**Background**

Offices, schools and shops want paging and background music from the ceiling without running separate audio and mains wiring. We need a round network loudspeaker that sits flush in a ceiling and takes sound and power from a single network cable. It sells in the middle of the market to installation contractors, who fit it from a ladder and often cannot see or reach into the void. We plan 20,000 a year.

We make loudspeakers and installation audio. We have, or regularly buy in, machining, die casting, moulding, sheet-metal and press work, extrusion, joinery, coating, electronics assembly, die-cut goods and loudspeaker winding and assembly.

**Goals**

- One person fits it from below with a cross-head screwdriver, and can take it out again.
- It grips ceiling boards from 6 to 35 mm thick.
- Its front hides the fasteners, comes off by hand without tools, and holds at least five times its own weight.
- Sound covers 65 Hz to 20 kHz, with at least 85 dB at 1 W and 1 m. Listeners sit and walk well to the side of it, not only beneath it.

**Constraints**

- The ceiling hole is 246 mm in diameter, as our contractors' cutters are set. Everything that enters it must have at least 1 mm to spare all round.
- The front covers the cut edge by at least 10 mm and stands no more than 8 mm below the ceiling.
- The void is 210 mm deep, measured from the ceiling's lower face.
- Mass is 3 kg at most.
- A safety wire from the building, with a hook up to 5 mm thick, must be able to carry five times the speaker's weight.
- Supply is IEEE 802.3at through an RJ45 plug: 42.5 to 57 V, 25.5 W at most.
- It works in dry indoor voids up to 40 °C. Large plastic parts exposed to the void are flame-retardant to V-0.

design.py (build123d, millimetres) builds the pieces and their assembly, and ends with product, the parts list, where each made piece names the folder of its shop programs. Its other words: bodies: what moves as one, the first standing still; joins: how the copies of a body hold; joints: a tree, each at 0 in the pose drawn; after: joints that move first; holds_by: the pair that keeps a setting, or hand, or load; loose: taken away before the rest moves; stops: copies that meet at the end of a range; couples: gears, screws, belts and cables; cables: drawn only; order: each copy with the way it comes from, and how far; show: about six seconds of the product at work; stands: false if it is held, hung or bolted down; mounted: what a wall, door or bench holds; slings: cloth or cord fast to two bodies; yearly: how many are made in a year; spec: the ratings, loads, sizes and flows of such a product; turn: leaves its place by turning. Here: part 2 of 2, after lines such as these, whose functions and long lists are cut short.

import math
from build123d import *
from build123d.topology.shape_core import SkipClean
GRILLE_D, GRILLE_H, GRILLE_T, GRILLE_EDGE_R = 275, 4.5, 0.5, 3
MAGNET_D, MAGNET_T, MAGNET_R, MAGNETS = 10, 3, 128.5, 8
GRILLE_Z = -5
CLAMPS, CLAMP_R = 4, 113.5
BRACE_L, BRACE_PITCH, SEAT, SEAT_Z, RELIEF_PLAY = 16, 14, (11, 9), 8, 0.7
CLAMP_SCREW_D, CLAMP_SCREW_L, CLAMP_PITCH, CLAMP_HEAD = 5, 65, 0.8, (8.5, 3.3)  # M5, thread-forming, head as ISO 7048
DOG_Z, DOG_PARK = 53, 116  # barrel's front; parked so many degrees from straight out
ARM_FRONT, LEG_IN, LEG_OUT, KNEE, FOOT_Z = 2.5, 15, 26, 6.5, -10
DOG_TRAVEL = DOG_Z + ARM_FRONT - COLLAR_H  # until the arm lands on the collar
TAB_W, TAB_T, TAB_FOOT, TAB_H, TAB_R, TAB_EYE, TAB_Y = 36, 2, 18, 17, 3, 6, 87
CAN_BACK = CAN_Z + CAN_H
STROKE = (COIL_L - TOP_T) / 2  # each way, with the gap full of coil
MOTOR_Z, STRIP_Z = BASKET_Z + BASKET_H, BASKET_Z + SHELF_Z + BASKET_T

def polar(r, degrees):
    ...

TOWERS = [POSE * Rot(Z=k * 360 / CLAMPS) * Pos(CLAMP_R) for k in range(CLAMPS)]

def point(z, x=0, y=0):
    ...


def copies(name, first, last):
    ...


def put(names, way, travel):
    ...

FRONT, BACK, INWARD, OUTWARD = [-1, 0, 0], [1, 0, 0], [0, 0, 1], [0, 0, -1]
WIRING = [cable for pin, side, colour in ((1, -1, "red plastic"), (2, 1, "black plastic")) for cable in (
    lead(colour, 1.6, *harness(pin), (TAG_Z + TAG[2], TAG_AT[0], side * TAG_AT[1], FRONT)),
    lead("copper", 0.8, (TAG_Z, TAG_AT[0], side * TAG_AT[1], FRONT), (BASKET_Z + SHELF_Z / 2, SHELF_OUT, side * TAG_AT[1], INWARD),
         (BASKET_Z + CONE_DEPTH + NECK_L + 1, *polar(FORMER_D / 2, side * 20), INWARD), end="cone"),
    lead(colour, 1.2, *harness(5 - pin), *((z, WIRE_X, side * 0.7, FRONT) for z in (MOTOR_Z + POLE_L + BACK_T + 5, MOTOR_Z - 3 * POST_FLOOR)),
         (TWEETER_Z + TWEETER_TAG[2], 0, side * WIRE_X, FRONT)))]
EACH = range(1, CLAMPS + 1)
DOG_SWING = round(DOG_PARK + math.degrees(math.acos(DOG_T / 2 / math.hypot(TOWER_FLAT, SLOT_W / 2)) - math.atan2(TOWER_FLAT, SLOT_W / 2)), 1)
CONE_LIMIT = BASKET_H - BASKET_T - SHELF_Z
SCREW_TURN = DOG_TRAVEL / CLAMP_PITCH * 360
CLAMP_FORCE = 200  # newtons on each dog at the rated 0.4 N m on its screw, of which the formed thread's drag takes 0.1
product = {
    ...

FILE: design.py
    "joins": [
        ["Scrim-1", "Grille-1", "glue"],
        *[[m, "Baffle frame-1", "glue"] for m in copies("Grille magnet", 1, MAGNETS) + copies("Tower cap", 1, CLAMPS)],
        *[[f"Screw retainer-{k}", f"Clamp screw-{k}", "glue"] for k in EACH],  # epoxy in the thread
        *[[f"Machine screw-{k}", f"Standoff-{k}", "glue"] for k in range(1, 7)],  # a dry, pre-applied epoxy patch, here and in the next two lines
        *[[f"Plate screw-{k}", f"Short standoff-{k}", "glue"] for k in range(1, 5)],
        ["Machine screw-7", "Heat spreader-1", "glue"], ["Post screw-1", "Pole core-1", "glue"],
        ["Can gasket-1", "Baffle frame-1", "glue"], ["Driver gasket-1", "Baffle frame-1", "glue"], ["Plate gasket-1", "Connector plate-1", "glue"],
        *[[t, "Terminal strip-1", "crimp"] for t in copies("Terminal tag", 1, 2)],
        ["Top plate-1", "Basket-1", "weld"], ["Terminal strip-1", "Basket-1", "glue"],
        ["Ring magnet-1", "Top plate-1", "glue"], ["Back plate-1", "Ring magnet-1", "glue"], ["Pole core-1", "Back plate-1", "stake"],
        ["Spider-1", "Basket-1", "glue"], ["Spider-1", "Voice coil-1", "glue"], ["Cone-1", "Voice coil-1", "glue"],
        ["Surround-1", "Basket-1", "glue"], ["Surround-1", "Cone-1", "glue"],
        ["Tweeter post-1", "Pole core-1", "glue"], ["Tweeter-1", "Tweeter post-1", "glue"],
        ["Dust seal-1", "Tweeter post-1", "glue"], ["Dust seal-1", "Cone-1", "glue"],
        *[[p, "Back can-1", "glue"] for p in copies("Damping pad", 1, 4)],
        *[[n, "Back can-1", "press"] for n in copies("Short standoff", 1, 4)],  # self-clinching, here and in the next line
        *[[n, "Connector plate-1", "press"] for n in copies("Standoff", 1, 6)],
        ["Thermal pad-1", "Heat spreader-1", "glue"],  # by its own tack
        ["Socket boot-1", "Connector plate-1", "glue"],
        ["Amplifier chip-1", "Main board-1", "solder"],
    ],
    "joints": [
        {"name": "grille", "type": "slide", "on": "frame", "moves": "grille", "at": point(GRILLE_Z), "axis": FRONT, "range": [0, 90], "loose": True},  # it sticks to the magnets
        # The coil's current swings it, and its suspension ends the travel: going in, the spider lands on the basket's floor
        {"name": "cone", "type": "slide", "on": "frame", "moves": "cone", "at": point(MOTOR_Z), "axis": FRONT, "range": [-CONE_LIMIT, CONE_LIMIT], "holds_by": "load"},
        *[{"name": f"dog {k}", "type": "turn-slide", "on": "frame", "moves": f"dog {k}", "at": list((t * Pos(Z=DOG_Z)).position), "axis": BACK,
           "range": {"turn": [0, DOG_SWING], "slide": [-DOG_TRAVEL, 0]}, "holds_by": [f"Dog-{k}", f"Clamp screw-{k}"]} for k, t in zip(EACH, TOWERS)],
        *[{"name": f"screw {k}", "type": "hinge", "on": "frame", "moves": f"screw {k}", "at": list((t * Pos(Z=SEAT_Z)).position), "axis": BACK,
           "range": [0, SCREW_TURN], "after": {f"dog {k}.turn": DOG_SWING}} for k, t in zip(EACH, TOWERS)],
    ],
    "stops": [{"joint": f"dog {k}.{way}", "at": end, "between": [f"Dog-{k}", other]} for k in EACH
              for way, end, other in (("turn", DOG_SWING, "Baffle frame-1"), ("slide", 0, f"Tower cap-{k}"))],
    "couples": [{"follows": f"dog {k}.slide", "drive": f"screw {k}", "ratio": -CLAMP_PITCH / 360, "between": [f"Dog-{k}", f"Clamp screw-{k}"]} for k in EACH],
    "slings": [[cloth, "frame", "cone"] for cloth in ("Spider-1", "Surround-1", "Dust seal-1")],  # they are springs that centre the cone and return it
    "cables": WIRING,
    "order": [
        {"group": "yoke", "steps": [{"put": ["Back plate-1"]}, put("Pole core-1", FRONT, 30)]},
        {"group": "post", "steps": [{"put": ["Tweeter post-1"]}, put("Dust seal-1", BACK, 40)]},
        # The motor is glued up dead, round a gauge in its gap, and the coil is set on a shim; the finished driver is magnetised.
        {"group": "driver", "steps": [
            {"put": ["Basket-1"]}, put("Top plate-1", BACK, 20), put(["Terminal strip-1", *copies("Terminal tag", 1, 2)], BACK, 20),
            put("Ring magnet-1", BACK, 30), put("@yoke", BACK, 40), put("Voice coil-1", FRONT, 60), put("Spider-1", FRONT, 50),
            put("Cone-1", FRONT, 40), put("Surround-1", FRONT, 20), put("@post", FRONT, 60), put("Post screw-1", FRONT, 60), put("Tweeter-1", FRONT, 30)]},
        {"group": "board", "steps": [{"put": ["Main board-1"]}, put("Amplifier chip-1", FRONT, 20)]},
        {"group": "electronics", "steps": [
            {"put": ["Connector plate-1"]}, put(copies("Standoff", 1, 6), BACK, 25),
            put("Heat spreader-1", FRONT, 30), put("Machine screw-7", BACK, 20), put("Thermal pad-1", FRONT, 20), put("Socket boot-1", FRONT, 20),
            put("Plate gasket-1", FRONT, 20), put("@board", FRONT, 40), put(copies("Machine screw", 1, 6), FRONT, 30)]},
        {"group": "can", "steps": [
            {"put": ["Back can-1"]}, put(copies("Short standoff", 1, 4), FRONT, 160), put("Safety tab-1", BACK, 20), put(copies("Rivet", 1, 2), BACK, 20),
            put(copies("Damping pad", 1, 4), FRONT, 140)]},
        {"group": "mesh", "steps": [{"put": ["Grille-1"]}, put("Scrim-1", BACK, 20)]},
        {"put": ["Baffle frame-1"]},
        put(copies("Grille magnet", 1, MAGNETS), FRONT, 15),
        put("Driver gasket-1", FRONT, 30), put("@driver", FRONT, 90), put(copies("Tapping screw", 1, 4), FRONT, 35),
        put("Can gasket-1", BACK, 80), put("@can", BACK, 90), put(copies("Tapping screw", 5, 12), BACK, 165),
        put("@electronics", BACK, 50), put(copies("Plate screw", 1, 4), BACK, 20), put("Socket cover-1", BACK, 20), put(copies("Cover screw", 1, 2), BACK, 20),
        put(copies("Dog", 1, CLAMPS), BACK, 130), put(copies("Clamp screw", 1, CLAMPS), FRONT, 90),
        put(copies("Tower cap", 1, CLAMPS), BACK, 120), put(copies("Screw retainer", 1, CLAMPS), BACK, 110),
        put("@mesh", FRONT, 30),
    ],
    "show": [
        {"move": {"grille": 90}, "seconds": 1},
        {"move": {f"dog {k}.turn": DOG_SWING for k in EACH}, "seconds": 1},
        {"move": {f"screw {k}": SCREW_TURN * 0.8 for k in EACH}, "seconds": 2},
        *[{"move": {"cone": s * STROKE}, "seconds": 0.2} for s in (1, -1, 1, -1, 1, -1, 0)],
        {"move": {"grille": 0}, "seconds": 1},
    ],
    "stands": False,
    "mounted": ["Baffle frame-1"],

    "spec": {
        "size": [None, GRILLE_D, GRILLE_D], "grams": 2660, "volts": 48, "watts": 25.5,
        "work": [{"drive": "screw 1", "by": "hand", "out": "dog 1.slide", "travel": DOG_TRAVEL, "newtons": CLAMP_FORCE}],
        "loads": [{"on": "Safety tab-1", "newtons": 135, "way": BACK, "at": point(CAN_BACK + TAB_H - TAB_EYE, 0, TAB_Y)},  # five times its weight
                  {"on": "Dog-1", "newtons": CLAMP_FORCE, "way": BACK, "at": list((TOWERS[0] * Pos(*polar(LEG_OUT, -DOG_PARK), DOG_Z + FOOT_Z)).position)}],
    },
}
